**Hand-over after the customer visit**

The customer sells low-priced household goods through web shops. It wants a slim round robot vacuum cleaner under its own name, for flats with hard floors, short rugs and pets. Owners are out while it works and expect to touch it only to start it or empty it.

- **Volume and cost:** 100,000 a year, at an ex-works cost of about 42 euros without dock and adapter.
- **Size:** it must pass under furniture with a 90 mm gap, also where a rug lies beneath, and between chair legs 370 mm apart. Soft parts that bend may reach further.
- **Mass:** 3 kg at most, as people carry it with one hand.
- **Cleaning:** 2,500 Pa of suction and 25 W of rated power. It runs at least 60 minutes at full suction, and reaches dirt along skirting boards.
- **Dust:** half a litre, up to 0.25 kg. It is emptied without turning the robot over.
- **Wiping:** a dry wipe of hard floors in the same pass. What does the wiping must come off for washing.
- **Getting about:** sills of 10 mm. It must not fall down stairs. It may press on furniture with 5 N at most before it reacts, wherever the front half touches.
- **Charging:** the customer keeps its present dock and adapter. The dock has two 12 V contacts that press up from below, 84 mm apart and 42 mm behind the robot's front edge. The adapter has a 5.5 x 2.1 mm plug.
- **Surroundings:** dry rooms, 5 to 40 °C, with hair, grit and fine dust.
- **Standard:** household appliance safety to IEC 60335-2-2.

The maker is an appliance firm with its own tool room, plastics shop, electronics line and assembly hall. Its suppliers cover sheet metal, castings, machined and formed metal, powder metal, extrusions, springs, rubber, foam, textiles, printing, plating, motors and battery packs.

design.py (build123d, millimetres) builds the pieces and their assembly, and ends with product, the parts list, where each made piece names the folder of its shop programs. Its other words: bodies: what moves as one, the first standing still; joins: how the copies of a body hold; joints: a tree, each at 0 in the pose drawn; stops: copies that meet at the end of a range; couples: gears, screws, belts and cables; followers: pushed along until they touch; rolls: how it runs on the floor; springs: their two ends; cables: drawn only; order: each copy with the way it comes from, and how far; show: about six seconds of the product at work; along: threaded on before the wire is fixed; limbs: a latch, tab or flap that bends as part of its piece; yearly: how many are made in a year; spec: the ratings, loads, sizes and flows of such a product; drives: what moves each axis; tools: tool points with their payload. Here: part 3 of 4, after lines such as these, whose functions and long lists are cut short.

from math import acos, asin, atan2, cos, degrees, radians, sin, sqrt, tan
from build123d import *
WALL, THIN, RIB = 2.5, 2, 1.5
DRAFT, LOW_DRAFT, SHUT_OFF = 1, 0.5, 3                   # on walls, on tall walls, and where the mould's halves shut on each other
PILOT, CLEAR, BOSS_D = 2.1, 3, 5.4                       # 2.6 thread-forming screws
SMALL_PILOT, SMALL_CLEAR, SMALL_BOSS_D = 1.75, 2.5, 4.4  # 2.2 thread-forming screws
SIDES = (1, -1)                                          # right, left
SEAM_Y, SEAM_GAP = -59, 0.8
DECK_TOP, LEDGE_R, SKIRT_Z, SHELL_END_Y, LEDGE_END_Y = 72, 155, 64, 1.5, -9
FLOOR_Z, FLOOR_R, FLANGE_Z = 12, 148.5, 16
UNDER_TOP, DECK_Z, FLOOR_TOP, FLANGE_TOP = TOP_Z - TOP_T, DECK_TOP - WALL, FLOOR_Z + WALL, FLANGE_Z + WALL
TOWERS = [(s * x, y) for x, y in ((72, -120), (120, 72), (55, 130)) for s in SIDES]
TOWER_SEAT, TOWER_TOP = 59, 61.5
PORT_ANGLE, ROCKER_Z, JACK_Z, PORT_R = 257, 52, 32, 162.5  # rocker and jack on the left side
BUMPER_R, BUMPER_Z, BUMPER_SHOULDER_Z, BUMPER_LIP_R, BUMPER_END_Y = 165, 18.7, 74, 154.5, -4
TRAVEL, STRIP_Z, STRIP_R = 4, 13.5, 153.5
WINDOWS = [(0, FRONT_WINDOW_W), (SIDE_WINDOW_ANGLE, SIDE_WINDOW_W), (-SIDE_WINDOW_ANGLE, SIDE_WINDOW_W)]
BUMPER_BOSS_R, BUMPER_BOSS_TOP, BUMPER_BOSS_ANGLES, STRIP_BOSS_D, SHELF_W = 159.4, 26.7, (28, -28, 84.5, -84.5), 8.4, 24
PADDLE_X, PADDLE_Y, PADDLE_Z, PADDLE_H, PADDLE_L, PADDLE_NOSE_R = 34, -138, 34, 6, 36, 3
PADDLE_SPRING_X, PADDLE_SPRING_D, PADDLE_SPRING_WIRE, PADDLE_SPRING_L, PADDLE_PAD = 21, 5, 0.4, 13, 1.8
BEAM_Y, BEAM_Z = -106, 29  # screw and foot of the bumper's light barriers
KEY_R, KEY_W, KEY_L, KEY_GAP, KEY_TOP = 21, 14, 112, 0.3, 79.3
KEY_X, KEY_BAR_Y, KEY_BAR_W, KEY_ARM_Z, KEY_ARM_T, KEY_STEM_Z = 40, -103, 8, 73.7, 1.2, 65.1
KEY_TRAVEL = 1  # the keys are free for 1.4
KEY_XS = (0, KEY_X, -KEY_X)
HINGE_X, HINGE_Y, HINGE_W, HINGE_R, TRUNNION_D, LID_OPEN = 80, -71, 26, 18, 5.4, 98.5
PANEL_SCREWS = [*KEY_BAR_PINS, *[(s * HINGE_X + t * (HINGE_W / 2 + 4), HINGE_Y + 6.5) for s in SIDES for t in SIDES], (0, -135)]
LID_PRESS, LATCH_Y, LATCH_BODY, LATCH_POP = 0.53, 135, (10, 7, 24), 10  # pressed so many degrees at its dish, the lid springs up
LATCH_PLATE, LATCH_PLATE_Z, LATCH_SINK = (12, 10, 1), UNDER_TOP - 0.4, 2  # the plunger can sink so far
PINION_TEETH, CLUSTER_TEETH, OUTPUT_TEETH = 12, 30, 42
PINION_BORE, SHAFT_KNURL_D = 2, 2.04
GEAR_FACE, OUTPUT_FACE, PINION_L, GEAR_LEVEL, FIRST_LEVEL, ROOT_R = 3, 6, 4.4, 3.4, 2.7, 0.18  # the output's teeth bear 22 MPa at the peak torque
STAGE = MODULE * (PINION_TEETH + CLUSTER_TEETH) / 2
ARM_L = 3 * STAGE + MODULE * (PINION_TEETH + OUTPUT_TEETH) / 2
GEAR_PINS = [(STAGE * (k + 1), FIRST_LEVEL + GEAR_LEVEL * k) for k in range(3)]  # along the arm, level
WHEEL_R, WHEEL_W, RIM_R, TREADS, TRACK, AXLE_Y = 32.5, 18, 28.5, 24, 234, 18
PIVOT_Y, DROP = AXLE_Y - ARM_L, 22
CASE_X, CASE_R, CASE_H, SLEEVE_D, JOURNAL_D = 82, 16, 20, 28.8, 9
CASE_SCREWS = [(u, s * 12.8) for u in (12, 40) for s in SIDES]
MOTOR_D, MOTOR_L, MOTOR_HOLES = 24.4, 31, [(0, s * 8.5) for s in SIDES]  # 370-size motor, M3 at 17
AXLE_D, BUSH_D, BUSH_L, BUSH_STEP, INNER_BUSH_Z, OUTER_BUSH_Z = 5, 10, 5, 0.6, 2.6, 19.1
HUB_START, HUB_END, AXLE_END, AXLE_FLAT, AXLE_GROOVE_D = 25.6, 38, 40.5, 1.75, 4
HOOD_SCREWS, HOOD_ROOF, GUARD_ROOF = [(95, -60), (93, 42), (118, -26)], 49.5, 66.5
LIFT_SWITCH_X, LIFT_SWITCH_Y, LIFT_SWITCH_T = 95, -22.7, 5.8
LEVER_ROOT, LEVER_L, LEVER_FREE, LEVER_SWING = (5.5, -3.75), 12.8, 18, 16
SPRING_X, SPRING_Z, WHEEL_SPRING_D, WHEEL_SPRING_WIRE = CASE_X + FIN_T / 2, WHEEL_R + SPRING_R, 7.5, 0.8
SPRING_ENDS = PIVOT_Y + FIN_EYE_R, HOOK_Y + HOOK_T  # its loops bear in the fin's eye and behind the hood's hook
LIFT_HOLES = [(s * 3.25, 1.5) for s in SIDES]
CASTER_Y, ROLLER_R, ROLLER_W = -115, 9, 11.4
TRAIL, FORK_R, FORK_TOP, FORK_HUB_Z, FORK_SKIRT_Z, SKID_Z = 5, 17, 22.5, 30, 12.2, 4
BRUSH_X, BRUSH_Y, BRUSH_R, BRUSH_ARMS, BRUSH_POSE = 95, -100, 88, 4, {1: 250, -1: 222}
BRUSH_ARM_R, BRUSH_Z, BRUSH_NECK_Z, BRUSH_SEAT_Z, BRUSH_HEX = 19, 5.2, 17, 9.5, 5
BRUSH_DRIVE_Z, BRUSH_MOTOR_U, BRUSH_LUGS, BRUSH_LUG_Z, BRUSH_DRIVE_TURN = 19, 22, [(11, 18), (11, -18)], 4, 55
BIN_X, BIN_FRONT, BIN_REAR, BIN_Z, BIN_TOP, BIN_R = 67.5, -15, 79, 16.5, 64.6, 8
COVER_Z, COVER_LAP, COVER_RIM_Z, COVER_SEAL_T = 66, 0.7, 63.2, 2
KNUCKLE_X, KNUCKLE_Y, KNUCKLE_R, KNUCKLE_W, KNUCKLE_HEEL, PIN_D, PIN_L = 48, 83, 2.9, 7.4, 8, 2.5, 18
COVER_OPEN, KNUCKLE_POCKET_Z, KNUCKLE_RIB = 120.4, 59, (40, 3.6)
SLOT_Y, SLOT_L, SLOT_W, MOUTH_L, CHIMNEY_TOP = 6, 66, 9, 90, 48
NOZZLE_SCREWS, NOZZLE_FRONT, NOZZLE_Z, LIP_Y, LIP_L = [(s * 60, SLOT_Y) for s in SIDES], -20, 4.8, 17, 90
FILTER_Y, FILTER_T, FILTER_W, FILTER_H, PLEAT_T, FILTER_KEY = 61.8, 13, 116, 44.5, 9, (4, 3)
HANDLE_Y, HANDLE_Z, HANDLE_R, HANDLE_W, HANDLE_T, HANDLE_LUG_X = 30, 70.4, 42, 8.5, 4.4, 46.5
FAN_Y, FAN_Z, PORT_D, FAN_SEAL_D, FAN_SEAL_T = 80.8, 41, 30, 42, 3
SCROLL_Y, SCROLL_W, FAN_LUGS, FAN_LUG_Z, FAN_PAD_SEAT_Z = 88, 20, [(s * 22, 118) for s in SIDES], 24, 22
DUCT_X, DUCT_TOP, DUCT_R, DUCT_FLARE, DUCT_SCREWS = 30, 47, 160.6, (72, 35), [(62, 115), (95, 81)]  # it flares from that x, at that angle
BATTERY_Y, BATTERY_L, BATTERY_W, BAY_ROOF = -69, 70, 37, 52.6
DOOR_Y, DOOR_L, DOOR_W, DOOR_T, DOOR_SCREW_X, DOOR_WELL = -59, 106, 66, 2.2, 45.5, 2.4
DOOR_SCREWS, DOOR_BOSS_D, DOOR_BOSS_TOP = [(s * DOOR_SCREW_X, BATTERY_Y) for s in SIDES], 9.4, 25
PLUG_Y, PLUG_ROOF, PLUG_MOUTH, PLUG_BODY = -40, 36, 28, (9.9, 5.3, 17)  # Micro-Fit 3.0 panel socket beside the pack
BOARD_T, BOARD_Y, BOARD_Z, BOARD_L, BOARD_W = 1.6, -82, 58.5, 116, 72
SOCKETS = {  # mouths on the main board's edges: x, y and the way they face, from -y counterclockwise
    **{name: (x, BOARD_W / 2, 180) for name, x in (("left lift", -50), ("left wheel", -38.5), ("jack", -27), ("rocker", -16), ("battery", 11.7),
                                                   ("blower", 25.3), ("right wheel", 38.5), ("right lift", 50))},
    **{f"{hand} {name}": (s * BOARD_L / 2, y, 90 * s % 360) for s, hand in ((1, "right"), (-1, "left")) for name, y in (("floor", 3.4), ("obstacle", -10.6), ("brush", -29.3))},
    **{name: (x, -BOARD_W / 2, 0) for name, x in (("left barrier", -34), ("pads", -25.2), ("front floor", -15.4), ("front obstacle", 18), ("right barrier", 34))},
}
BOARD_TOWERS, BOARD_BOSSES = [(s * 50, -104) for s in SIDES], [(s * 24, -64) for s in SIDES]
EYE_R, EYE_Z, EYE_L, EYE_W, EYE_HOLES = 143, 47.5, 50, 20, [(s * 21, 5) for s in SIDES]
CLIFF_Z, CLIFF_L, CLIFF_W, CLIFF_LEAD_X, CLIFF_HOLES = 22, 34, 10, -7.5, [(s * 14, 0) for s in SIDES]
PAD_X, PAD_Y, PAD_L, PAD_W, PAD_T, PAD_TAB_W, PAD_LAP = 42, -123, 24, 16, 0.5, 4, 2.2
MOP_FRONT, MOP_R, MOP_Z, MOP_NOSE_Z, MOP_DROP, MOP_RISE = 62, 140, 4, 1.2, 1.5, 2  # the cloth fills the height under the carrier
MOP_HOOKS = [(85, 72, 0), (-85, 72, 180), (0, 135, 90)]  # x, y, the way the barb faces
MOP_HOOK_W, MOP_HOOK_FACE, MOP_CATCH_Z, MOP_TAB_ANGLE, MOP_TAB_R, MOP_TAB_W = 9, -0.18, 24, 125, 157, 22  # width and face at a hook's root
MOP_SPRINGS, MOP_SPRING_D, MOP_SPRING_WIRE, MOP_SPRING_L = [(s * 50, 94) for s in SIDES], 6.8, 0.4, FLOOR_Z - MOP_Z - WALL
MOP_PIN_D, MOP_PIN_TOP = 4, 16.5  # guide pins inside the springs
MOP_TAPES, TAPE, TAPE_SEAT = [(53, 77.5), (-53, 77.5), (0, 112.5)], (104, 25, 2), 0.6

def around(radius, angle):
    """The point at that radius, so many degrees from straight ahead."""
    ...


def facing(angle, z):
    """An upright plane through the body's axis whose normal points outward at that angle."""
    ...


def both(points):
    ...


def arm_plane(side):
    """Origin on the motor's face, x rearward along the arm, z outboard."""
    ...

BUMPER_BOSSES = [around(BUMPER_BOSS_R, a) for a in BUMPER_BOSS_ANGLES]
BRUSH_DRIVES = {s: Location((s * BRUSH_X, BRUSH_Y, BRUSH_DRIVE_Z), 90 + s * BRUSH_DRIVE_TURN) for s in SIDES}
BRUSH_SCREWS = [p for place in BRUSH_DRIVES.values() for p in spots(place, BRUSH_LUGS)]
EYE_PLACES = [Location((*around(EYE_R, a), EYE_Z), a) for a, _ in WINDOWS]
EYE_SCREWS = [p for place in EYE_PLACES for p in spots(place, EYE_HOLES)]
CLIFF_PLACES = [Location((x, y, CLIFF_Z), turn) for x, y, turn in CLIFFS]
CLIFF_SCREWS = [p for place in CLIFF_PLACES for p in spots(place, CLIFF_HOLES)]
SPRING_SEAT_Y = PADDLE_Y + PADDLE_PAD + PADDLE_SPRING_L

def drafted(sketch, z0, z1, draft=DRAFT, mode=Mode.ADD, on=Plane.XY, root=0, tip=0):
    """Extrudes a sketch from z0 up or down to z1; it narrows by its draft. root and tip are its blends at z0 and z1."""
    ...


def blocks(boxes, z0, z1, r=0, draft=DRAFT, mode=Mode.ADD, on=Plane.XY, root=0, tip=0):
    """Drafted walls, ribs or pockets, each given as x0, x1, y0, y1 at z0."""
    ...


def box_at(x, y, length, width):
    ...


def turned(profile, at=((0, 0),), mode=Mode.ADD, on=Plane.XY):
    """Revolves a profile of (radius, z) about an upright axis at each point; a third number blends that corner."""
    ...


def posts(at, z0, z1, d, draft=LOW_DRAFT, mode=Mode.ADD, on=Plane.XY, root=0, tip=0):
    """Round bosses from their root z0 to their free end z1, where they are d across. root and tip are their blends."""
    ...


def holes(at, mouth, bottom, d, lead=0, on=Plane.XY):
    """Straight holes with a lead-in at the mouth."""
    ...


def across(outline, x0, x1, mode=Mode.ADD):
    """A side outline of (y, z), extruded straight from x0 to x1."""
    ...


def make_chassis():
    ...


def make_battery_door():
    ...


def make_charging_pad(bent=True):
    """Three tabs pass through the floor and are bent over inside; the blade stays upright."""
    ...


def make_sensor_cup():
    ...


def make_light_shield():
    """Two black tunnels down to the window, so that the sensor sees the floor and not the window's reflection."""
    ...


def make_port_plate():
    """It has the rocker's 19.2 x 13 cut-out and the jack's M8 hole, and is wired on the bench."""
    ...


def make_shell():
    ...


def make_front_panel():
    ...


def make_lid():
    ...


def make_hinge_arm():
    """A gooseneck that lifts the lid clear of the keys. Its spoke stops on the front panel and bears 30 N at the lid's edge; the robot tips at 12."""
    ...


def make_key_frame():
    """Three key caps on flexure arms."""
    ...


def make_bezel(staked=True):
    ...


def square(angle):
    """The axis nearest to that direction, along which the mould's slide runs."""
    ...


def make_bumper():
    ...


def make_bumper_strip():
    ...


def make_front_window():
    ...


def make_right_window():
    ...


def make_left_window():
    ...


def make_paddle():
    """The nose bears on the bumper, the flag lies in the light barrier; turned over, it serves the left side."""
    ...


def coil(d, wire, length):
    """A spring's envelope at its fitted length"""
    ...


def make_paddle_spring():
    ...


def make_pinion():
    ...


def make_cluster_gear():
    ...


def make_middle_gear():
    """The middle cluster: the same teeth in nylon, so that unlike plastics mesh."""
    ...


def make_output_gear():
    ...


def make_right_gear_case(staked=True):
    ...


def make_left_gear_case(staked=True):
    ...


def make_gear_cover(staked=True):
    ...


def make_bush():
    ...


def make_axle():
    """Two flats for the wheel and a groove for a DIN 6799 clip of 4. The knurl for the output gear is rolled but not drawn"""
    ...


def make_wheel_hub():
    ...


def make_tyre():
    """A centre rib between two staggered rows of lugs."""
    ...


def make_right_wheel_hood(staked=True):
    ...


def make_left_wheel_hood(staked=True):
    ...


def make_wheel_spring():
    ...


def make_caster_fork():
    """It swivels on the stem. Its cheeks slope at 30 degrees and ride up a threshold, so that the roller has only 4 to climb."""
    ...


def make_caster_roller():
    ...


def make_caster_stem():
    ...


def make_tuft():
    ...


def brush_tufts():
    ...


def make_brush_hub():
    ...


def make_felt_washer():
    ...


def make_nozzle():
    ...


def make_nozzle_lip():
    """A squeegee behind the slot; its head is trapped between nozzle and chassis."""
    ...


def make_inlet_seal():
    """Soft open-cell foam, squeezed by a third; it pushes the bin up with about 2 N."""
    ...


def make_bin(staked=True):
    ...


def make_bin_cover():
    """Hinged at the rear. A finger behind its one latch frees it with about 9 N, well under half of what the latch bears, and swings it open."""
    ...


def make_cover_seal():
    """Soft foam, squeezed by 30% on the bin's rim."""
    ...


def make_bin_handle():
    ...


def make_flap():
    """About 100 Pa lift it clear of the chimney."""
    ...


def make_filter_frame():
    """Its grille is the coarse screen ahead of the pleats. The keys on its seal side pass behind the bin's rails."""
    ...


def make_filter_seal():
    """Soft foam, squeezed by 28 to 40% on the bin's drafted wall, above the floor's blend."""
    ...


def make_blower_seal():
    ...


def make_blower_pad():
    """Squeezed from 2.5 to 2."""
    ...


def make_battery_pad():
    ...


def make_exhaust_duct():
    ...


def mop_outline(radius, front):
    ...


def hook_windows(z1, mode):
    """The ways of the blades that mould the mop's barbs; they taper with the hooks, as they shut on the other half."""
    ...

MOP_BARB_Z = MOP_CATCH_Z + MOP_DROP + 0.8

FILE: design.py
def make_mop_carrier():
    """It floats on two pins and hangs by three long hooks; its weight and two springs press the cloth on the floor with about 2 N."""
    with BuildPart() as carrier:
        plate, rim = MOP_Z + WALL, FLOOR_Z - MOP_RISE
        drafted(mop_outline(MOP_R, MOP_FRONT), MOP_Z, plate, 0)
        drafted(mop_outline(MOP_R, MOP_FRONT), plate, rim)
        drafted(mop_outline(MOP_R - THIN, MOP_FRONT + THIN), rim, plate, DRAFT, Mode.SUBTRACT)
        ribs = [(x - RIB / 2, x + RIB / 2, MOP_FRONT + 1, sqrt(MOP_R ** 2 - x * x) - 1) for x in range(-110, 111, 44)]
        blocks([*ribs, box_at(0, 100, 194, RIB)], plate, rim)
        # A nose shields the cloth's leading edge, and a tab at each corner pulls the carrier off
        across([(MOP_FRONT, MOP_Z), (MOP_FRONT + 1.4, MOP_NOSE_Z), (MOP_FRONT + THIN + 0.2, MOP_NOSE_Z), (MOP_FRONT + THIN + 0.3, MOP_Z)], -112, 112)
        for side in SIDES:
            blocks([(-MOP_TAB_W / 2, MOP_TAB_W / 2, -MOP_TAB_R, 15 - MOP_R)], MOP_Z, plate, 7, 0, on=Plane(Rot(Z=side * MOP_TAB_ANGLE)))
        blocks([box_at(x, y, TAPE[0] + 0.4, TAPE[1] + 0.4) for x, y in MOP_TAPES], MOP_Z, MOP_Z + TAPE_SEAT, 0, 0, Mode.SUBTRACT)
        pip = MOP_SPRING_D / 2 - MOP_SPRING_WIRE + 0.02  # the springs' end coils grip these
        pin = MOP_PIN_D / 2
        turned([(0, plate), (pip, plate), (pip, plate + 1), (pin + 0.05, plate + 2), (pin, MOP_PIN_TOP - 1.2), (pin - 0.7, MOP_PIN_TOP), (0, MOP_PIN_TOP)], MOP_SPRINGS)
        posts(MOP_SPRINGS, MOP_Z, plate + 1, 2.6, DRAFT, Mode.SUBTRACT)
        hook_windows(plate, Mode.SUBTRACT)
        with BuildPart(mode=Mode.PRIVATE) as hook:  # it bends by 0.8, a strain of 0.6%, and pulls off at about 6 N
            with BuildSketch(Plane.XZ):
                Polygon((-2.15, plate), (MOP_HOOK_FACE, plate), (0, MOP_BARB_Z - 1.05), (1.05, MOP_BARB_Z), (1.05, MOP_BARB_Z + 0.4),
                        (-0.4, MOP_BARB_Z + 3.4), (-1.4, MOP_BARB_Z + 3.4), align=None)
            extrude(amount=MOP_HOOK_W, both=True)
            blocks([box_at(0, 0, MOP_HOOK_W, MOP_HOOK_W)], MOP_Z, MOP_BARB_Z + 4, 0, SHUT_OFF, Mode.INTERSECT)
        add([Location((x, y, 0), turn) * hook.part for x, y, turn in MOP_HOOKS])
    return carrier.part


def make_mop_spring():
    return coil(MOP_SPRING_D, MOP_SPRING_WIRE, MOP_SPRING_L)


def make_mop_cloth():
    with BuildPart() as cloth:
        extrude(mop_outline(MOP_R + 1, MOP_FRONT + THIN + 0.6), MOP_Z)
    return cloth.part


# Bare boards
def board(length, width, corner, screws, hole, pegs=()):
    with BuildPart() as bare:
        with BuildSketch():
            RectangleRounded(length, width, corner)
            with Locations(screws):
                Circle(hole / 2, mode=Mode.SUBTRACT)
        extrude(amount=BOARD_T)
        if pegs:
            holes(pegs, 0, BOARD_T, 3)
    return bare.part


MAIN_BOARD = BOARD_L, BOARD_W, 3, [(x, y - BOARD_Y) for x, y in BOARD_TOWERS + BOARD_BOSSES], 2.7
OBSTACLE_BOARD = EYE_L, EYE_W, 4, EYE_HOLES, 2.4
FLOOR_BOARD = CLIFF_L, CLIFF_W, 1.5, CLIFF_HOLES, 2.4

def make_main_board():
    return board(*MAIN_BOARD, pegs=[(SOCKETS[name][0], BOARD_W / 2 - 4.9) for name in ("battery", "rocker")])  # Micro-Fit 3.0 locating pegs


def make_obstacle_board():
    return board(*OBSTACLE_BOARD)


def make_floor_board():
    return board(*FLOOR_BOARD)


# Bought units, outside only
def make_wheel_motor():
    with BuildPart() as motor:
        r = MOTOR_D / 2
        turned([(1.05, 1.7), (3.2, 1.7), (3.2, 0), (r - 0.6, 0), (r, -0.6), (r, -MOTOR_L), (4, -MOTOR_L), (4, -MOTOR_L - 1), (r - 0.2, -MOTOR_L - 1), (r - 0.2, -MOTOR_L - 2.6), (1.05, -MOTOR_L - 2.6)])
        blocks([box_at(0, 9, 11, 4.5)], -MOTOR_L - 2.6, -MOTOR_L - 8, 0, 0)  # socket on the Hall board
        holes(MOTOR_HOLES, 0, -4, 3)
    return motor.part


def make_wheel_rotor():
    with BuildPart() as rotor:
        turned([(0, 7.4), (0.8, 7.4), (SHAFT_KNURL_D / 2, 7.2), (SHAFT_KNURL_D / 2, 2.4), (1, 2.2), (1, -MOTOR_L - 2.8), (6, -MOTOR_L - 2.8), (6, -MOTOR_L - 6), (0, -MOTOR_L - 6)])  # knurled shaft and encoder magnet
    return rotor.part


def make_brush_drive():
    with BuildPart() as drive:
        with BuildSketch():
            with Locations((BRUSH_MOTOR_U / 2, 0)):
                SlotCenterToCenter(BRUSH_MOTOR_U, 26)
        extrude(amount=12)
        with BuildSketch(Plane.XY.offset(BRUSH_LUG_Z)):
            with Locations((BRUSH_LUGS[0][0], 0)):
                SlotCenterToCenter(2 * BRUSH_LUGS[0][1], 8, rotation=90)
            with Locations(BRUSH_LUGS):
                Circle(CLEAR / 2, mode=Mode.SUBTRACT)
        extrude(amount=THIN)
        turned([(0, 12), (MOTOR_D / 2, 12), (MOTOR_D / 2, 35), (MOTOR_D / 2 - 1, 36), (3.2, 36), (3.2, 37.5), (0, 37.5)], [(BRUSH_MOTOR_U, 0)])
        blocks([box_at(BRUSH_MOTOR_U, s * 8, 2, 0.6) for s in SIDES], 36, 39, 0, 0)
        holes([(0, 0)], 0, 9, 6.1)
    return drive.part


def make_brush_shaft():
    with BuildPart() as shaft:
        tip, shoulder = BRUSH_SEAT_Z - BRUSH_DRIVE_Z, BRUSH_NECK_Z - BRUSH_DRIVE_Z
        posts([(0, 0)], 8.9, shoulder + 0.1, 6, 0)
        with BuildSketch(Plane.XY.offset(tip)):
            RegularPolygon(BRUSH_HEX / 2, 6, major_radius=False)
        extrude(amount=shoulder + 0.1 - tip)
        holes([(0, 0)], tip, tip + 7, SMALL_PILOT)
    return shaft.part


def scroll(inset, reach):
    """The blower's spiral with its outlet along +x; y is up."""
    r = [22.5 - inset + k for k in range(4)]
    with BuildSketch(mode=Mode.PRIVATE) as spiral:
        with BuildLine():
            turn = Spline((r[0] * cos(radians(30)), -r[0] * sin(radians(30))), (r[0], 0), (r[0] * 0.72, r[0] * 0.72), (0, r[1]), (-r[2] * 0.69, r[2] * 0.69), (-r[2], 0), (-r[3] * 0.69, -r[3] * 0.69), (0, -r[3]))
            Polyline(turn @ 1, (reach, -r[3]), (reach, -r[0] / 2), turn @ 0)
        make_face()
        with Locations((15, -9 - inset)):
            Rectangle(reach - 15, 5, align=(Align.MIN, Align.MAX))
    return spiral.sketch


def make_blower():
    """z runs with the air, from the inlet's face to the motor; y is down."""
    with BuildPart() as blower:
        front = SCROLL_Y - FAN_Y
        back = front + SCROLL_W
        flipped = Plane(origin=(0, 0, 0), x_dir=(1, 0, 0), z_dir=(0, 0, -1))
        drafted(scroll(0, DUCT_X + 4), -front, -back, 0, on=flipped)
        turned([(0, 0), (FAN_SEAL_D / 2, 0), (FAN_SEAL_D / 2, 2), (17, 2), (17, back), (14, back), (14, back + 21), (13, back + 22), (0, back + 22)])
        drafted(scroll(1.5, DUCT_X + 5), -front - 1.5, 1.5 - back, 0, Mode.SUBTRACT, flipped)
        holes([(0, 0)], 0, front + 2, PORT_D - 2, 1.5)
        blocks([box_at(x, 0, 1.2, PORT_D + 2) for x in (-7, 0, 7)], 2, 4, 0, 0)  # finger guard
        holes([(0, 0)], back - 2, back + 20, 3.1)
        lug_y = FAN_Z - FAN_LUG_Z
        with BuildSketch(Plane.XZ.offset(-lug_y)):
            with Locations((0, back - 1)):
                RectangleRounded(54, 16, 4.5, align=(Align.CENTER, Align.MIN))
            with Locations([(x, y - FAN_Y) for x, y in FAN_LUGS]):
                Circle(SMALL_BOSS_D / 2 + 0.2, mode=Mode.SUBTRACT)
        extrude(amount=WALL)
        blocks([box_at(-9, 0, 5, 9)], back + 22, back + 24, 0, 0)  # lead exit
    return blower.part


def make_impeller():
    with BuildPart() as impeller:
        front = SCROLL_Y - FAN_Y + 2.2
        back = front + SCROLL_W - 4.4
        turned([(0, back - 7), (2.5, back - 7), (6, back - 1.2), (19, back - 1.2), (19, back), (1.5, back), (1.5, back + 22), (0, back + 22)])
        with BuildSketch(mode=Mode.PRIVATE) as blade:
            with BuildLine():
                ThreePointArc((9, 0), (12.5, 6), (12.5, 13.5))
            trace(line_width=1)
        with BuildSketch(Plane.XY.offset(front + 1)):
            with PolarLocations(0, 9):
                add(blade.sketch)
        extrude(amount=back - front - 2)
        turned([(13.5, front), (19, front), (19, front + 1.2), (13.5, front + 1.2)])  # shroud
    return impeller.part


def make_battery():
    """Four 18650 cells in a sleeve."""
    with BuildPart() as pack:
        with BuildSketch(Plane.YZ):
            with Locations((0, BATTERY_W / 2)):
                RectangleRounded(BATTERY_W, BATTERY_W, 9.2)
        extrude(amount=BATTERY_L / 2, both=True)
    return pack.part


def make_hepa_pleats():
    with BuildPart() as pleats:
        length, height = FILTER_W - 2 * THIN - 0.3, FILTER_H - 2 * THIN - 0.3
        blocks([box_at(0, 0, length, height)], 0, PLEAT_T, 0.5, 0)
        with BuildSketch():
            with GridLocations(3.5, 0, 31, 1):
                Rectangle(2.2, height - 3)
        extrude(amount=FILTER_T, mode=Mode.SUBTRACT)
    return pleats.part


def make_battery_socket():
    with BuildPart() as socket:
        length, width, height = PLUG_BODY
        panel = PLUG_ROOF - PLUG_MOUTH
        blocks([box_at(0, 0, length, width)], 0, height, 0, 0)
        blocks([box_at(0, 0, length + 4, width)], panel + WALL, panel + WALL + 1.2, 0, 0)
        blocks([box_at(0, 0, length + 1.2, width - 2)], panel - 1.5, panel, 0, 0)  # latching ears
        blocks([box_at(x, 0, 2.6, 2.6) for x in (-3, 0, 3)], 0, 7, 0, 0, Mode.SUBTRACT)
    return socket.part


def make_mop_tape():
    with BuildPart() as tape:
        blocks([box_at(0, 0, *TAPE[:2])], 0, -TAPE[2], 0, 0)
    return tape.part


def make_lift_switch():
    """Subminiature switch, 12.8 x 6.5 x 5.8 with holes at 6.5, lying on its side."""
    with BuildPart() as switch:
        half = LIFT_SWITCH_T / 2
        blocks([box_at(0, 0, 12.8, 6.5)], -half, half, 0, 0)
        blocks([box_at(x, 4.5, 0.9, 3) for x in (-5.08, 0, 5.08)], -0.2, 0.2, 0, 0)
        for side in SIDES:  # cheeks of the lever's hinge
            blocks([box_at(*LEVER_ROOT, 1.8, 1.8)], side * 2.05, side * half, 0, 0)
        holes([LEVER_ROOT], -half, half, 0.85)
        holes(LIFT_HOLES, -half, half, 2)
    return switch.part


def make_lift_switch_lever():
    with BuildPart() as lever:
        blocks([(-LEVER_L, 0, -0.15, 0.15)], -2, 2, 0, 0)
        posts([(0, 0)], -2.7, 2.7, 0.8, 0)
    return lever.part


def make_key_switch():
    with BuildPart() as switch:
        blocks([box_at(0, 0, 6, 6)], 0, 3.5, 0.3, 0)
        holes([(0, 0)], 3.5, 1, 3.6)
    return switch.part


def make_key_plunger():
    with BuildPart() as plunger:
        posts([(0, 0)], 1 + KEY_TRAVEL, 5, 3.5, 0)
    return plunger.part


def make_light_barrier():
    with BuildPart() as barrier:
        gap = PADDLE_Z - BEAM_Z
        blocks([(-3, 3, -15, -4)], 0, 2 * gap, 0, 0)
        blocks([(-3, 3, -15, -7.5)], gap - 1.5, gap + 1.5, 0, 0, Mode.SUBTRACT)
        blocks([(-3, 3, -5, 3)], 0, THIN, 0, 0)
        holes([(0, 0)], 0, THIN, SMALL_CLEAR)
    return barrier.part


def make_rocker():
    with BuildPart() as rocker:
        blocks([box_at(0, 0, 21, 15)], 0, 2, 1, 0)
        blocks([box_at(0, 0, 19, 12.7)], 0, -11, 0, 0)
        blocks([box_at(s * 3.5, 0, 0.8, 4.8) for s in SIDES], -11, -17, 0, 0)
        with BuildSketch(Plane.XZ):
            Polygon((-8.3, 2), (8.3, 2), (8.3, 2.4), (0, 3), (-7.8, 5), align=None)
        extrude(amount=5, both=True)
    return rocker.part


def make_jack():
    with BuildPart() as jack:
        turned([(0, -13), (3.25, -13), (3.25, -8), (4, -8), (4, 0), (5, 0), (5, 2), (2.85, 2), (2.85, -7), (1, -7), (1, 0.5), (0, 0.5)])
    return jack.part


def make_jack_nut():
    with BuildPart() as nut:
        with BuildSketch():
            RegularPolygon(6.5, 6, major_radius=False)
            Circle(4, mode=Mode.SUBTRACT)
        extrude(amount=4)
    return nut.part


def screw(d, length, head_d, head_h, point):
    with BuildPart() as pan_head:
        turned([(0, -length), (d / 2 - point * 0.5, -length), (d / 2, point - length), (d / 2, 0), (head_d / 2, 0), (head_d / 2, head_h * 0.55), (head_d / 3, head_h), (0, head_h)])
        blocks([box_at(0, 0, head_d / 2, d / 4), box_at(0, 0, d / 4, head_d / 2)], head_h, head_h * 0.4, 0, 0, Mode.SUBTRACT)
    return pan_head.part


def tapping_screw(d, length):
    return screw(d, length, round(1.9 * d, 1), round(0.83 * d, 2), 0.8 * d)


def dowel(d, length):
    with BuildPart() as pin:
        turned([(0, 0), (d / 2 - 0.2, 0), (d / 2, 0.2), (d / 2, length - 0.2), (d / 2 - 0.2, length), (0, length)])
    return pin.part


def e_clip(groove_d, outer_d, thickness):
    with BuildPart() as clip:
        mouth = 0.41 * groove_d
        with BuildSketch():
            Circle(outer_d / 2)
            Circle(groove_d / 2, mode=Mode.SUBTRACT)
            Polygon((0, -mouth), (outer_d / 2, -mouth - 0.4), (outer_d / 2, mouth + 0.4), (0, mouth), align=None, mode=Mode.SUBTRACT)
        extrude(amount=thickness)
    return clip.part


def make_push_latch():
    """It snaps into the deck from above."""
    with BuildPart() as latch:
        length, width, height = LATCH_BODY
        blocks([box_at(0, 0, length, width)], 0, -height, 0, 0)
        blocks([box_at(0, 0, length + 3, width + 2)], 0, 0.8, 0, 0)
        blocks([box_at(0, 0, length + 1.2, width - 3)], -WALL, -WALL - 1.5, 0, 0)  # latching ears
        blocks([box_at(0, 0, length - 2.4, width - 2.4)], 0.8, 1.2 - height, 0, 0, Mode.SUBTRACT)
    return latch.part


def make_push_latch_plunger():
    with BuildPart() as plunger:
        length, width, height = LATCH_BODY
        blocks([box_at(0, 0, length - 2.6, width - 2.6)], 1.4 + LATCH_SINK - height, LATCH_PLATE_Z - DECK_TOP, 0, 0)
    return plunger.part


def make_latch_plate():
    with BuildPart() as plate:
        blocks([box_at(0, 0, *LATCH_PLATE[:2])], 0, LATCH_PLATE[2], 1, 0)
    return plate.part


# Where the pieces stand
ARMS = {s: Location(arm_plane(s)) for s in SIDES}
AXLES = {s: ARMS[s] * Pos(ARM_L, 0) for s in SIDES}
MOTORS = {s: ARMS[s] * Rot(Z=90 - 90 * s) for s in SIDES}
BRUSHES = {s: Location((s * BRUSH_X, BRUSH_Y, 0), BRUSH_POSE[s]) for s in SIDES}
LIFT_SWITCHES = {s: Pos(s * LIFT_SWITCH_X, LIFT_SWITCH_Y, HOOD_ROOF + THIN + LIFT_SWITCH_T / 2) * Rot(Y=90 - 90 * s) for s in SIDES}
LIFT_LEVERS = {s: LIFT_SWITCHES[s] * Location(LEVER_ROOT, LEVER_FREE) for s in SIDES}
REARWARD, DOWNWARD = Rot(X=-90), Rot(X=180)
BLOWER = Pos(0, FAN_Y, FAN_Z) * REARWARD
FILTER = Pos(0, FILTER_Y, BIN_Z + THIN + FILTER_H / 2) * REARWARD
PORTS = Location(facing(PORT_ANGLE, 0).offset(PORT_R))
CASTER = Pos(0, CASTER_Y)


def sinking(points, z):
    return [Pos(x, y, z) for x, y in points]


def rising(points, z):
    return [Pos(x, y, z) * DOWNWARD for x, y in points]


# Screws by piece and by what they fasten
SCREWS = {
    "Screw 2.6x8": {"shell": rising(TOWERS, TOWER_SEAT), "strip": rising(BUMPER_BOSSES, BUMPER_Z - WALL), "door": rising(DOOR_SCREWS, FLOOR_Z + DOOR_WELL),
                    "hoods": sinking(both(HOOD_SCREWS), WHEEL_R + 3), "brush drives": sinking(BRUSH_SCREWS, BRUSH_DRIVE_Z + BRUSH_LUG_Z + THIN)},
    "Washer screw": {"paddles": sinking(both([(PADDLE_X, PADDLE_Y)]), PADDLE_Z + PADDLE_H / 2 + 0.2), "blower": sinking(FAN_LUGS, FAN_LUG_Z + WALL)},
    "Screw 2.2x8": {"right arm": [ARMS[1] * Pos(*p, CASE_H + THIN) for p in CASE_SCREWS], "left arm": [ARMS[-1] * Pos(*p, CASE_H + THIN) for p in CASE_SCREWS],
                    "nozzle": sinking(NOZZLE_SCREWS, FLOOR_TOP), "floor boards": sinking(CLIFF_SCREWS, CLIFF_Z + BOARD_T),
                    "handle": [Pos(s * HANDLE_LUG_X, HANDLE_Y, HANDLE_Z) * Rot(Y=90 * s) for s in SIDES]},
    "Screw 2.2x6.5": {"panel": rising(PANEL_SCREWS, DECK_Z), "obstacle boards": sinking(EYE_SCREWS, EYE_Z + BOARD_T), "duct": sinking(DUCT_SCREWS, FLANGE_TOP + 3),
                      "main board": sinking(BOARD_TOWERS + BOARD_BOSSES, BOARD_Z + BOARD_T), "barriers": sinking(both([(PADDLE_X, BEAM_Y)]), BEAM_Z + THIN),
                      "right brush": rising([(BRUSH_X, BRUSH_Y)], BRUSH_SEAT_Z - 1.5), "left brush": rising([(-BRUSH_X, BRUSH_Y)], BRUSH_SEAT_Z - 1.5)},
}


def screw_places(piece):
    return [place for places in SCREWS[piece].values() for place in places]


def screws(job):
    """The names of the screws that fasten it."""
    return [f"{piece}-{k + 1}" for piece, jobs in SCREWS.items() for k, name in enumerate(n for n, places in jobs.items() for _ in places) if name == job]


if __name__ == "__main__":
    hinge_arm, paddle, paddle_spring = make_hinge_arm(), make_paddle(), make_paddle_spring()
    gear_cover, pinion, cluster, middle_gear, output_gear = make_gear_cover(), make_pinion(), make_cluster_gear(), make_middle_gear(), make_output_gear()
    bush, axle, hub, tyre, wheel_spring = make_bush(), make_axle(), make_wheel_hub(), make_tyre(), make_wheel_spring()
    wheel_motor, wheel_rotor, lift_switch, lift_lever, barrier = make_wheel_motor(), make_wheel_rotor(), make_lift_switch(), make_lift_switch_lever(), make_light_barrier()
    brush_drive, brush_shaft, brush_hub, tuft, felt = make_brush_drive(), make_brush_shaft(), make_brush_hub(), make_tuft(), make_felt_washer()
    obstacle_board, floor_board, cup, charging_pad = make_obstacle_board(), make_floor_board(), make_sensor_cup(), make_charging_pad()
    key_switch, key_plunger, shield = make_key_switch(), make_key_plunger(), make_light_shield()
    blower_pad, tape, mop_spring, knurled_pin = make_blower_pad(), make_mop_tape(), make_mop_spring(), dowel(PIN_D, PIN_L)
    clip, gear_pin = e_clip(AXLE_GROOVE_D, 9, 0.7), dowel(2, 20)
    motor_screw, washer_screw = screw(3, 5, 5.6, 2.4, 0.4), screw(2.2, 6.5, 6.5, 1.6, 1.76)
    screw_26_8, screw_22_8, screw_22_6 = tapping_screw(2.6, 8), tapping_screw(2.2, 8), tapping_screw(2.2, 6.5)
    assembly = Compound(children=[
        Location() * make_chassis(),  # Chassis-1
        Location() * make_shell(),  # Shell-1
        Location() * make_front_panel(),  # Front panel-1
        Location() * make_lid(),  # Lid-1
        *[Location(Plane.YZ) * Pos(HINGE_Y, DECK_TOP, s * HINGE_X) * hinge_arm for s in SIDES],  # Hinge arm
        Pos(0, LATCH_Y, DECK_TOP) * make_push_latch(),  # Push latch-1
        Pos(0, LATCH_Y, DECK_TOP) * make_push_latch_plunger(),  # Push latch plunger-1
        Pos(0, LATCH_Y, LATCH_PLATE_Z) * make_latch_plate(),  # Latch plate-1
        Location() * make_key_frame(),  # Key frame-1
        Location() * make_bezel(),  # Bezel-1
        Location() * make_bumper(),  # Bumper-1
        Location() * make_bumper_strip(),  # Bumper strip-1
        Location() * make_front_window(),  # Front window-1
        Location() * make_right_window(),  # Right window-1
        Location() * make_left_window(),  # Left window-1
        *[Pos(s * PADDLE_X, PADDLE_Y, PADDLE_Z) * Rot(Y=90 - 90 * s) * paddle for s in SIDES],  # Paddle
        *[Pos(s * (PADDLE_X + PADDLE_SPRING_X), PADDLE_Y + PADDLE_PAD, PADDLE_Z) * REARWARD * paddle_spring for s in SIDES],  # Paddle spring
        *[Pos(s * PADDLE_X, BEAM_Y, BEAM_Z) * barrier for s in SIDES],  # Light barrier
        ARMS[1] * make_right_gear_case(),  # Right gear case-1
        ARMS[-1] * make_left_gear_case(),  # Left gear case-1
        *[ARMS[s] * gear_cover for s in SIDES],  # Gear cover
        *[MOTORS[s] * wheel_motor for s in SIDES],  # Wheel motor
        *[MOTORS[s] * wheel_rotor for s in SIDES],  # Wheel motor rotor
        *[ARMS[s] * Pos(*p, THIN) * motor_screw for s in SIDES for p in MOTOR_HOLES],  # Motor screw
        *[ARMS[s] * Pos(Z=FIRST_LEVEL - 0.4) * pinion for s in SIDES],  # Pinion
        *[ARMS[s] * Pos(u, 0, level) * cluster for s in SIDES for u, level in GEAR_PINS[::2]],  # Cluster gear
        *[ARMS[s] * Pos(GEAR_PINS[1][0], 0, GEAR_PINS[1][1]) * middle_gear for s in SIDES],  # Middle gear
        *[AXLES[s] * Pos(Z=FIRST_LEVEL + 3 * GEAR_LEVEL) * output_gear for s in SIDES],  # Output gear
        *[ARMS[s] * Pos(u, 0, 1) * gear_pin for s in SIDES for u, _ in GEAR_PINS],  # Gear pin
        *[AXLES[s] * Pos(Z=z) * bush for s in SIDES for z in (INNER_BUSH_Z, OUTER_BUSH_Z)],  # Bush
        *[AXLES[s] * axle for s in SIDES],  # Axle
        *[AXLES[s] * hub for s in SIDES],  # Wheel hub
        *[AXLES[s] * tyre for s in SIDES],  # Tyre
        *[AXLES[s] * Pos(Z=HUB_END + 0.15) * clip for s in SIDES],  # Wheel clip
        Location() * make_right_wheel_hood(),  # Right wheel hood-1
        Location() * make_left_wheel_hood(),  # Left wheel hood-1
        *[Pos(s * SPRING_X, SPRING_ENDS[0], SPRING_Z) * REARWARD * wheel_spring for s in SIDES],  # Wheel spring
        *[LIFT_SWITCHES[s] * lift_switch for s in SIDES],  # Lift switch
        *[LIFT_LEVERS[s] * lift_lever for s in SIDES],  # Lift switch lever
        CASTER * make_caster_fork(),  # Caster fork-1
        CASTER * make_caster_stem(),  # Caster stem-1
        CASTER * Pos(0, TRAIL, ROLLER_R) * Rot(Y=90) * make_caster_roller(),  # Caster roller-1
        CASTER * Pos(-PIN_L / 2, TRAIL, ROLLER_R) * Rot(Y=90) * knurled_pin,  # Caster pin-1
        *[BRUSH_DRIVES[s] * brush_drive for s in SIDES],  # Brush gearmotor
        *[BRUSHES[s] * Pos(Z=BRUSH_DRIVE_Z) * brush_shaft for s in SIDES],  # Brush gearmotor shaft
        *[BRUSHES[s] * Pos(Z=BRUSH_NECK_Z) * felt for s in SIDES],  # Felt washer
        *[BRUSHES[s] * brush_hub for s in SIDES],  # Brush hub
        *[BRUSHES[s] * turn * tuft for s in SIDES for turn in brush_tufts()],  # Tuft
        Location() * make_nozzle(),  # Nozzle-1
        Pos(0, LIP_Y, FLOOR_Z) * make_nozzle_lip(),  # Nozzle lip-1
        Pos(0, SLOT_Y, FLOOR_TOP) * make_inlet_seal(),  # Inlet seal-1
        Location() * make_bin(),  # Bin-1
        Location() * make_bin_cover(),  # Bin cover-1
        Pos(Z=COVER_Z - COVER_SEAL_T) * make_cover_seal(),  # Cover seal-1
        *[Pos(s * KNUCKLE_X - PIN_L / 2, KNUCKLE_Y, COVER_Z) * Rot(Y=90) * knurled_pin for s in SIDES],  # Cover pin
        Pos(0, HANDLE_Y, HANDLE_Z) * make_bin_handle(),  # Bin handle-1
        Pos(Z=CHIMNEY_TOP) * make_flap(),  # Flap-1
        FILTER * make_filter_frame(),  # Filter frame-1
        FILTER * Pos(Z=RIB) * make_hepa_pleats(),  # HEPA pleats-1
        FILTER * Pos(Z=FILTER_T) * make_filter_seal(),  # Filter seal-1
        BLOWER * Pos(Z=-FAN_SEAL_T) * make_blower_seal(),  # Blower seal-1
        BLOWER * make_blower(),  # Blower-1
        BLOWER * make_impeller(),  # Blower impeller-1
        *[Pos(x, y, FAN_PAD_SEAT_Z) * blower_pad for x, y in FAN_LUGS],  # Blower pad
        Location() * make_exhaust_duct(),  # Exhaust duct-1
        Pos(0, BATTERY_Y, FLOOR_Z + DOOR_T) * make_battery(),  # Battery-1
        Pos(0, BATTERY_Y, BAY_ROOF - 2) * make_battery_pad(),  # Battery pad-1
        Location((0, PLUG_Y, PLUG_MOUTH), 90) * make_battery_socket(),  # Battery socket-1
        Pos(Z=FLOOR_Z) * make_battery_door(),  # Battery door-1
        *[Pos(s * PAD_X, PAD_Y, FLOOR_Z) * charging_pad for s in SIDES],  # Charging pad
        Pos(0, BOARD_Y, BOARD_Z) * make_main_board(),  # Main board-1
        *[Pos(x, SEAM_Y, BOARD_Z + BOARD_T) * key_switch for x in KEY_XS],  # Key switch
        *[Pos(x, SEAM_Y, BOARD_Z + BOARD_T) * key_plunger for x in KEY_XS],  # Key switch plunger
        *[place * obstacle_board for place in EYE_PLACES],  # Obstacle board
        *[place * Pos(Z=BOARD_T) * DOWNWARD * floor_board for place in CLIFF_PLACES],  # Floor board
        *[place * cup for place in CLIFF_PLACES],  # Sensor cup
        *[place * shield for place in CLIFF_PLACES],  # Light shield
        PORTS * make_port_plate(),  # Port plate-1
        PORTS * Pos(Y=ROCKER_Z) * make_rocker(),  # Rocker switch-1
        PORTS * Pos(Y=JACK_Z) * make_jack(),  # Charging jack-1
        PORTS * Pos(0, JACK_Z, -THIN - 4) * make_jack_nut(),  # Jack nut-1
        Location() * make_mop_carrier(),  # Mop carrier-1
        *[Pos(x, y, MOP_Z + WALL) * mop_spring for x, y in MOP_SPRINGS],  # Mop spring
        *[Pos(x, y, MOP_Z + TAPE_SEAT) * tape for x, y in MOP_TAPES],  # Mop tape
        Location() * make_mop_cloth(),  # Mop cloth-1
        *[place * screw_26_8 for place in screw_places("Screw 2.6x8")],  # Screw 2.6x8
        *[place * washer_screw for place in screw_places("Washer screw")],  # Washer screw
        *[place * screw_22_8 for place in screw_places("Screw 2.2x8")],  # Screw 2.2x8
        *[place * screw_22_6 for place in screw_places("Screw 2.2x6.5")],  # Screw 2.2x6.5
    ])


def made(name, material, finish, **more):
    return {name: {"folder": name.lower().replace(" ", "_"), "material": material, "finish": finish, **more}}


def bought(name, what, **more):
    return {name: {"bought": what, **more}}


def copies(name, *numbers):
    return [f"{name}-{k}" for k in numbers]


def put(names, way, travel, **more):
    return {"put": [names] if isinstance(names, str) else names, "from": list(way), "travel": travel, **more}


def hinge(name, on, at, axis, **more):
    return {"name": name, "type": "hinge", "on": on, "moves": name, "at": list(at), "axis": list(axis), **more}


def slide(name, on, at, axis, span, **more):
    return {**hinge(name, on, at, axis, range=span, **more), "type": "slide"}


UP, DOWN, FRONT, REAR, ACROSS = (0, 0, 1), (0, 0, -1), (0, -1, 0), (0, 1, 0), (1, 0, 0)
HANDS = [(1, 1, "right"), (-1, 2, "left")]  # side, copy, name
GRAPHITE, CHARCOAL, BLACK, WHITE, BLUE = "#3f4042 plastic", "#353638 plastic", "#1c1c1e plastic", "#e9e7df plastic", "#1e9be8 plastic"
WHEEL_MOTOR = "370-size brushed motor 7.4 V 1.8 W, 4,650 rpm at 2.3 mN m, 0.9 A stalled, with knurled 2 mm shaft and Hall encoder"
BRUSH_MOTOR = "side brush gear motor 7.4 V 1.2 W, 40:1, 160 rpm, with lead and PH plug"
PUSH_LATCH = "magnetic push-push latch, snap-in, holds 5 N, trips at 1.3 of its 2 over-travel, rises 10"
KNURLED_PIN = f"steel pin {PIN_D} x {PIN_L}, one end knurled to 2.7"
BLOWER_UNIT = "brushless blower motor 7.4 V 18 W, 30,000 rpm, 2,500 Pa, with driver, tachometer and inlet guard"
PANES = ["Front window-1", "Right window-1", "Left window-1"]
LIFT_SWITCH, KEY_SWITCH = "subminiature hinge-lever microswitch 30 V 0.1 A, with lead and PicoBlade plug", "long-travel tactile switch 6 x 6 x 5, 1.0 travel, 12 V 50 mA, 1.6 N"

pieces = {
    **made("Chassis", "ABS", BLACK), **made("Shell", "ABS", CHARCOAL), **made("Front panel", "ABS", GRAPHITE), **made("Lid", "ABS", GRAPHITE),
    **made("Hinge arm", "ABS", BLACK), **made("Key frame", "ABS", CHARCOAL), **made("Bezel", "ABS", "chrome", set=True),
    **made("Bumper", "ABS", CHARCOAL), **made("Bumper strip", "ABS", BLACK),
    **made("Front window", "PC", BLUE), **made("Right window", "PC", BLUE), **made("Left window", "PC", BLUE),
    **made("Paddle", "acetal (POM)", WHITE), **made("Paddle spring", "stainless steel 304", "stainless steel"),
    **made("Right gear case", "ABS", BLACK, set=True), **made("Left gear case", "ABS", BLACK, set=True), **made("Gear cover", "ABS", BLACK, set=True),
    **made("Pinion", "brass C360", "brass"), **made("Cluster gear", "acetal (POM)", WHITE), **made("Middle gear", "PA6", WHITE), **made("Output gear", "PA6", WHITE),
    **made("Bush", "sintered bronze", "bronze"), **made("Axle", "cold-heading steel C10C", "nickel"),
    **made("Wheel hub", "ABS", BLACK), **made("Tyre", "TPE", "black rubber"), **made("Right wheel hood", "ABS", BLACK, set=True), **made("Left wheel hood", "ABS", BLACK, set=True),
    **made("Wheel spring", "spring steel", "steel"),
    **made("Caster fork", "acetal (POM)", BLACK), **made("Caster roller", "PA6", BLACK), **made("Caster stem", "cold-heading steel C10C", "zinc steel"),
    **made("Brush hub", "TPU", BLACK), **made("Felt washer", "felt", "grey felt"),
    **made("Nozzle", "ABS", BLACK), **made("Nozzle lip", "TPE", "black rubber"), **made("Inlet seal", "foam", "black foam"),
    **made("Bin", "ABS", "clear", set=True), **made("Bin cover", "ABS", "clear"), **made("Bin handle", "ABS", CHARCOAL), **made("Flap", "rubber EPDM", "black rubber"),
    **made("Filter frame", "ABS", BLACK), **made("Filter seal", "foam", "black foam"),
    **made("Blower seal", "foam", "black foam"), **made("Blower pad", "rubber EPDM", "black rubber"), **made("Exhaust duct", "ABS", BLACK),
    **made("Battery pad", "foam", "black foam"), **made("Battery door", "ABS", BLACK), **made("Charging pad", "steel DC01", "nickel", set=True),
    **made("Main board", "FR4", "green"), **made("Obstacle board", "FR4", "green"), **made("Floor board", "FR4", "green"), **made("Sensor cup", "PC", "clear"),
    **made("Light shield", "ABS", BLACK), **made("Mop carrier", "ABS", BLACK), **made("Mop cloth", "fabric", "grey fabric"),
    **made("Mop spring", "stainless steel 304", "stainless steel"), **made("Cover seal", "foam", "black foam"), **made("Port plate", "ABS", CHARCOAL),

    **bought("Wheel motor", WHEEL_MOTOR, finish="zinc steel", grams=60, threads=[{"male": False, "d": 3, "pitch": 0.5, "from": [x, y, 0], "to": [x, y, -4]} for x, y in MOTOR_HOLES]),
    **bought("Wheel motor rotor", WHEEL_MOTOR, finish="steel", grams=3),
    **bought("Brush gearmotor", BRUSH_MOTOR, finish="zinc steel", grams=58), **bought("Brush gearmotor shaft", BRUSH_MOTOR, finish=WHITE, material="acetal (POM)", grams=2),
    **bought("Blower", BLOWER_UNIT, finish=BLACK, grams=135), **bought("Blower impeller", BLOWER_UNIT, finish="grey plastic", grams=15),
    **bought("Battery", "lithium-ion pack 2S2P 18650, 7.4 V 4,400 mAh, with protection board, thermistor and keyed plug on a 90 mm lead", finish="#9fd88a plastic", grams=200),
    **bought("Lift switch", LIFT_SWITCH, finish=BLACK, grams=0.6), **bought("Lift switch lever", LIFT_SWITCH, finish="stainless steel", grams=0.1),
    **bought("Key switch", KEY_SWITCH, finish=BLACK, grams=0.25), **bought("Key switch plunger", KEY_SWITCH, finish=BLACK, grams=0.05),
    **bought("Light barrier", "slotted optical switch 3.3 V, 3 mm gap, with lead", finish=BLACK, grams=1.5),
    **bought("Battery socket", "Micro-Fit 3.0 panel socket, 3 ways, 5 A", finish=BLACK, material="PA6", grams=1),
    **bought("Rocker switch", "SWITCH rocker"), **bought("Charging jack", "JACK 5.5x2.1"), **bought("Jack nut", "ISO4035 M8x1"),
    **bought("Tuft", "nylon bristle tuft, 76 long, set to droop 3 below the floor", finish="#5d616e plastic", material="PA6", flexible=True, grams=0.5),
    **bought("HEPA pleats", "HEPA H11 filter pleat pack 112 x 40 x 9", finish="white", material="paper", grams=6),
    **bought("Mop tape", "hook-and-loop tape 25 wide, a mated pair: self-adhesive hook half and sew-on loop half", finish="black fabric", material="fabric", grams=2),
    **bought("Push latch", PUSH_LATCH, finish=BLACK, material="acetal (POM)", grams=1.5), **bought("Push latch plunger", PUSH_LATCH, finish=BLACK, grams=1.5),
    **bought("Latch plate", "self-adhesive steel strike plate 12 x 10 x 1", finish="nickel", material="steel", grams=0.9),
    **bought("Wheel clip", "DIN6799 4"), **bought("Gear pin", "ISO2338 2x20"),
    **bought("Caster pin", KNURLED_PIN, finish="nickel", material="steel", grams=0.7), **bought("Cover pin", KNURLED_PIN, finish="nickel", material="steel", grams=0.7),
    **bought("Motor screw", "ISO7045 M3x5"), **{name: {"bought": name.replace("Screw", "TAPPING")} for name in SCREWS if name.startswith("Screw")},
    **bought("Washer screw", "washer-head thread-forming screw 2.2 x 6.5", finish="zinc steel", material="steel", grams=0.4,
             threads=[{"male": True, "d": 2.2, "pitch": -1, "from": [0, 0, 0], "to": [0, 0, -6.5]}]),
}

bodies = {
    "chassis": ["Chassis-1"],
    "bumper": ["Bumper-1", "Bumper strip-1", *PANES, *screws("strip")],
    "lid": ["Lid-1", *copies("Hinge arm", 1, 2), "Latch plate-1"],
    "lid latch": ["Push latch plunger-1"],
    "bin": ["Bin-1", "Flap-1", "Filter frame-1", "HEPA pleats-1", "Filter seal-1", *copies("Cover pin", 1, 2)],
    "bin cover": ["Bin cover-1", "Cover seal-1", *screws("handle")],
    "mop": ["Mop carrier-1", "Mop cloth-1", *copies("Mop tape", 1, 2, 3)],
    "bin handle": ["Bin handle-1"],
    "caster": ["Caster fork-1", "Caster pin-1"],
    "caster roller": ["Caster roller-1"],
    "fan": ["Blower impeller-1"],
}
BIN_LIFT, LATCH_SWING, LID_POP = 70, 3, round(degrees(LATCH_POP / (LATCH_Y - HINGE_Y)), 1)
joints = [
    slide("bumper", "chassis", (0, -BUMPER_BOSS_R, BUMPER_Z), REAR, [0, TRAVEL]),  # a side hit also shifts it, and moves only the nearer paddle
    hinge("lid", "chassis", (0, HINGE_Y, DECK_TOP), ACROSS, range=[-LID_PRESS, LID_OPEN], holds_by=["Latch plate-1", "Push latch plunger-1"]),  # open, it rests past centre
    slide("lid latch", "chassis", (0, LATCH_Y, DECK_TOP), UP, [-LATCH_SINK, LATCH_POP]),
    slide("bin", "chassis", (0, HANDLE_Y, BIN_Z), UP, [0, BIN_LIFT], comes_out=True, holds_by="hand", after={"lid": LID_OPEN}),
    hinge("bin cover", "bin", (0, KNUCKLE_Y, COVER_Z), (-1, 0, 0), range=[0, COVER_OPEN], holds_by=["Bin cover-1", "Bin-1"],
          after={"lid": LID_OPEN, "bin": BIN_LIFT, "cover latch": LATCH_SWING}),
    hinge("bin handle", "bin cover", (0, HANDLE_Y, HANDLE_Z), ACROSS, range=[0, 180], holds_by="hand", after={"lid": LID_OPEN}),
    slide("mop", "chassis", (0, MOP_SPRINGS[0][1], FLOOR_Z), UP, [-MOP_DROP, MOP_RISE], holds_by="load", lifted=True),  # the floor carries it
    hinge("caster", "chassis", (0, CASTER_Y, FORK_HUB_Z), UP),
    hinge("caster roller", "caster", (0, CASTER_Y + TRAIL, ROLLER_R), ACROSS),
    hinge("fan", "chassis", (0, SCROLL_Y, FAN_Z), FRONT),
]
joins = [
    *[[pane, "Bumper-1", "glue"] for pane in PANES],
    *[[arm, "Lid-1", "weld"] for arm in copies("Hinge arm", 1, 2)], ["Push latch-1", "Shell-1", "snap"], ["Latch plate-1", "Lid-1", "glue"], ["Bezel-1", "Shell-1", "stake"],
    ["Caster stem-1", "Chassis-1", "snap"], ["Caster pin-1", "Caster fork-1", "press"], ["Battery socket-1", "Chassis-1", "snap"],
    *[[pin, "Bin-1", "press"] for pin in copies("Cover pin", 1, 2)], ["Cover seal-1", "Bin cover-1", "glue"],
    ["Bin-1", "Flap-1", "stake"], ["HEPA pleats-1", "Filter frame-1", "glue"], ["Filter seal-1", "Filter frame-1", "glue"],
    ["Inlet seal-1", "Chassis-1", "glue"], ["Blower seal-1", "Blower-1", "glue"], ["Battery pad-1", "Chassis-1", "glue"],
    ["Rocker switch-1", "Port plate-1", "snap"],
    *[join for tape in copies("Mop tape", 1, 2, 3) for join in ([tape, "Mop carrier-1", "glue"], [tape, "Mop cloth-1", "sew"])],  # the halves part for washing
]
stops = [
    {"joint": "bumper", "at": 0, "between": ["Bumper strip-1", "Chassis-1"]}, {"joint": "bumper", "at": TRAVEL, "between": ["Bumper strip-1", "Chassis-1"]},
    {"joint": "lid", "at": -LID_PRESS, "between": ["Lid-1", "Shell-1"]}, {"joint": "lid", "at": LID_OPEN, "between": ["Hinge arm-1", "Front panel-1"]},
    {"joint": "bin", "at": 0, "between": ["Bin-1", "Chassis-1"]},
    *[{"joint": "bin handle", "at": end, "between": ["Bin handle-1", "Bin cover-1"]} for end in (0, 180)],
    *[{"joint": "bin cover", "at": end, "between": ["Bin cover-1", "Bin-1"]} for end in (0, COVER_OPEN)],
    *[{"joint": "mop", "at": end, "between": [part, "Chassis-1"]} for end, part in ((-MOP_DROP, "mop hook 1"), (MOP_RISE, "Mop carrier-1"))],
]
couples, arm_steps = [], []
followers = [{"joint": "lid latch", "between": ["Push latch plunger-1", "Latch plate-1"], "toward": 1}]
springs = [{"copy": f"Mop spring-{k}", "from": ["mop", [x, y, MOP_Z + WALL]], "to": ["chassis", [x, y, FLOOR_Z]]} for k, (x, y) in enumerate(MOP_SPRINGS, 1)]
drives = [{"joint": "fan", "by": ["Blower-1", "Blower impeller-1"], "rated": 0.0043, "peak": 0.009, "speed": 180000}]

for s, k, hand in HANDS:
    case, hood, out = f"{hand.title()} gear case-1", f"{hand.title()} wheel hood-1", (s, 0, 0)
    arm, wheel, brush, lever, lift = (f"{hand} {what}" for what in ("arm", "wheel", "brush", "paddle", "lift switch"))
    pins, bushes, motor_screws = copies("Gear pin", 3 * k - 2, 3 * k - 1, 3 * k), copies("Bush", 2 * k - 1, 2 * k), copies("Motor screw", 2 * k - 1, 2 * k)
    gears, tufts = [f"Cluster gear-{2 * k - 1}", f"Middle gear-{k}", f"Cluster gear-{2 * k}"], copies("Tuft", *range(4 * k - 3, 4 * k + 1))
    train = [f"{hand} motor", *[f"{hand} gear {n}" for n in (1, 2, 3)], wheel]
    meshing = [f"Pinion-{k}", *gears, f"Output gear-{k}"]
    bodies |= {
        arm: [case, f"Gear cover-{k}", f"Wheel motor-{k}", *pins, *bushes, *motor_screws, *screws(arm)],
        train[0]: [f"Wheel motor rotor-{k}", f"Pinion-{k}"], **{name: [gear] for name, gear in zip(train[1:], gears)},
        wheel: [f"Axle-{k}", f"Output gear-{k}", f"Wheel hub-{k}", f"Tyre-{k}", f"Wheel clip-{k}"],
        brush: [f"Brush gearmotor shaft-{k}", f"Brush hub-{k}", *tufts, *screws(brush)],
        lever: [f"Paddle-{k}"], lift: [f"Lift switch lever-{k}"],
    }
    joints += [
        hinge(arm, "chassis", (s * CASE_X, PIVOT_Y, WHEEL_R), (-1, 0, 0), range=[0, DROP], lifted=True),
        *[hinge(name, arm, (s * CASE_X, PIVOT_Y + n * STAGE, WHEEL_R), ACROSS) for n, name in enumerate(train[:4])],
        hinge(wheel, arm, (s * TRACK / 2, AXLE_Y, WHEEL_R), ACROSS),
        hinge(brush, "chassis", (s * BRUSH_X, BRUSH_Y, BRUSH_NECK_Z), (0, 0, -s)),
        hinge(lever, "chassis", (s * PADDLE_X, PADDLE_Y, PADDLE_Z), (0, 0, s), range=[0, 8.5]),
        hinge(lift, "chassis", [round(v, 2) for v in LIFT_LEVERS[s].position], (0, 0, -s), range=[0, LEVER_SWING]),
    ]
    couples += [{"follows": train[n], "drive": train[n + 1], "ratio": -(OUTPUT_TEETH if n == 3 else CLUSTER_TEETH) / PINION_TEETH, "between": meshing[n:n + 2]} for n in (3, 2, 1, 0)]
    followers += [{"joint": lever, "between": [f"Paddle-{k}", "Bumper-1"], "toward": -1}, {"joint": lift, "between": [f"Lift switch lever-{k}", case], "toward": -1}]
    stops += [{"joint": arm, "at": end, "between": [case, hood]} for end in (0, DROP)]
    seat_x = s * (PADDLE_X + PADDLE_SPRING_X)
    springs += [
        {"copy": f"Wheel spring-{k}", "from": [arm, [s * SPRING_X, SPRING_ENDS[0], SPRING_Z]], "to": ["chassis", [s * SPRING_X, SPRING_ENDS[1], SPRING_Z]]},
        {"copy": f"Paddle spring-{k}", "from": [lever, [seat_x, PADDLE_Y + PADDLE_PAD, PADDLE_Z]], "to": ["chassis", [seat_x, SPRING_SEAT_Y, PADDLE_Z]]},
    ]
    drives += [
        {"joint": wheel, "by": [f"Wheel motor-{k}", f"Wheel motor rotor-{k}"], "rated": 0.1, "peak": 0.3, "speed": 510},  # at the driver's limit of 0.6 A
        {"joint": brush, "by": [f"Brush gearmotor-{k}", f"Brush gearmotor shaft-{k}"], "rated": 0.03, "peak": 0.08, "speed": 960},
    ]
    joins += [
        [case, bushes[0], "stake"], [f"Gear cover-{k}", bushes[1], "stake"], [f"Pinion-{k}", f"Wheel motor rotor-{k}", "press"],
        [f"Output gear-{k}", f"Axle-{k}", "press"], [f"Tyre-{k}", f"Wheel hub-{k}", "overmould"], [f"Wheel clip-{k}", f"Axle-{k}", "snap"],
        *[[t, f"Brush hub-{k}", "overmould"] for t in tufts], [hood, f"Lift switch-{k}", "stake"],
        [f"Felt washer-{k}", f"Brush gearmotor-{k}", "glue"],
        *[[name, f"Wheel motor-{k}", "glue"] for name in motor_screws],  # threadlocker of the kind made for plastics
        [f"Charging pad-{k}", "Chassis-1", "stake"],  # its tabs are bent over
    ]
    inward = (-s, 0, 0)
    arm_steps += [
        {"group": f"{hand} cover", "steps": [{"put": [f"Gear cover-{k}"]}, put(bushes[1], inward, 15)]},
        {"group": f"{hand} axle", "steps": [{"put": [f"Axle-{k}"]}, put(f"Output gear-{k}", inward, 25)]},
        {"group": f"{hand} tyre", "steps": [{"put": [f"Wheel hub-{k}"]}, {"put": [f"Tyre-{k}"], "in_place": "poured"}]},  # injected over the hub
        {"group": arm, "steps": [
            {"put": [case]}, put([*pins, bushes[0]], out, 25), put([f"Wheel motor-{k}", f"Wheel motor rotor-{k}"], inward, 20), put(motor_screws, out, 25),
            *[put(gear, out, 25) for gear in meshing[:4]], put(f"@{hand} axle", out, 25), put(f"@{hand} cover", out, 35), put(screws(arm), out, 15),
            put(f"@{hand} tyre", out, 25), put(f"Wheel clip-{k}", FRONT, 8)]},
        {"group": brush, "steps": [{"put": tufts}, {"put": [f"Brush hub-{k}"], "in_place": "poured"}]},  # injected over the tufts
        {"group": f"{hand} brush drive", "steps": [{"put": [f"Brush gearmotor-{k}", f"Brush gearmotor shaft-{k}"]}, put(f"Felt washer-{k}", DOWN, 12)]},
    ]

KEYS = {"start key": (-KEY_R - 1, KEY_R + 1), "spot key": (KEY_R + 1.5, KEY_L / 2 + 1), "dock key": (-KEY_L / 2 - 1, -KEY_R - 1.5)}
KEY_ROOT = KEY_BAR_Y + KEY_BAR_W / 2
KEY_SWING = round(degrees(KEY_TRAVEL / (SEAM_Y - KEY_ROOT)), 2)
for k, (key, x) in enumerate(zip(KEYS, KEY_XS), 1):
    bodies[f"{key} switch"] = [f"Key switch plunger-{k}"]
    joints.append(slide(f"{key} switch", "chassis", (x, SEAM_Y, KEY_STEM_Z), DOWN, [0, KEY_TRAVEL]))
    followers.append({"joint": f"{key} switch", "between": [f"Key switch plunger-{k}", key], "toward": -1})
    joins.append([f"Key switch-{k}", "Main board-1", "solder"])

PORT_WAY = (*around(1, PORT_ANGLE), 0)
order = [
    *arm_steps,
    {"group": "caster", "steps": [{"put": ["Caster fork-1"]}, put("Caster stem-1", DOWN, 35), put("Caster roller-1", DOWN, 20), put("Caster pin-1", ACROSS, 30)]},
    {"group": "main board", "steps": [{"put": ["Main board-1"]}, put([*copies("Key switch", 1, 2, 3), *copies("Key switch plunger", 1, 2, 3)], UP, 10)]},
    {"group": "nozzle", "steps": [{"put": ["Nozzle-1"]}, put("Nozzle lip-1", UP, 15)]},
    {"group": "blower", "steps": [{"put": ["Blower-1", "Blower impeller-1"]}, put("Blower seal-1", FRONT, 10)]},
    {"group": "lid", "steps": [{"put": ["Lid-1"]}, put([*copies("Hinge arm", 1, 2), "Latch plate-1"], DOWN, 12)]},
    {"group": "shell", "steps": [
        {"put": ["Shell-1"]}, put(["Push latch-1", "Push latch plunger-1", "Key frame-1"], UP, 30), put("Bezel-1", UP, 20), put("@lid", UP, 30),
        put("Front panel-1", UP, 20), put(screws("panel"), DOWN, 15)]},
    {"group": "ports", "steps": [{"put": ["Port plate-1"]}, put(["Rocker switch-1", "Charging jack-1"], PORT_WAY, 25), put("Jack nut-1", [-v for v in PORT_WAY], 15)]},
    {"group": "bumper", "steps": [{"put": ["Bumper-1"]}, *[put(pane, (*around(-1, square(a)), 0), 20) for pane, (a, _) in zip(PANES, WINDOWS)]]},
    {"group": "filter", "steps": [{"put": ["Filter frame-1"]}, put("HEPA pleats-1", REAR, 15), put("Filter seal-1", REAR, 10)]},
    {"group": "bin cover", "steps": [{"put": ["Bin cover-1"]}, put("Cover seal-1", DOWN, 35), put("Bin handle-1", UP, 10),
                                     *[put(name, (s, 0, 0), 12) for name, s in zip(screws("handle"), SIDES)]]},
    {"group": "bin", "steps": [{"put": ["Bin-1"]}, put("Flap-1", UP, 30), put("@filter", UP, 55), put("@bin cover", UP, 35),
                               *[put(f"Cover pin-{k}", (s, 0, 0), 30) for s, k, _ in HANDS]]},
    {"group": "mop", "steps": [{"put": ["Mop carrier-1"]}, put(copies("Mop spring", 1, 2), UP, 10), put(copies("Mop tape", 1, 2, 3), DOWN, 10), put("Mop cloth-1", DOWN, 10)]},
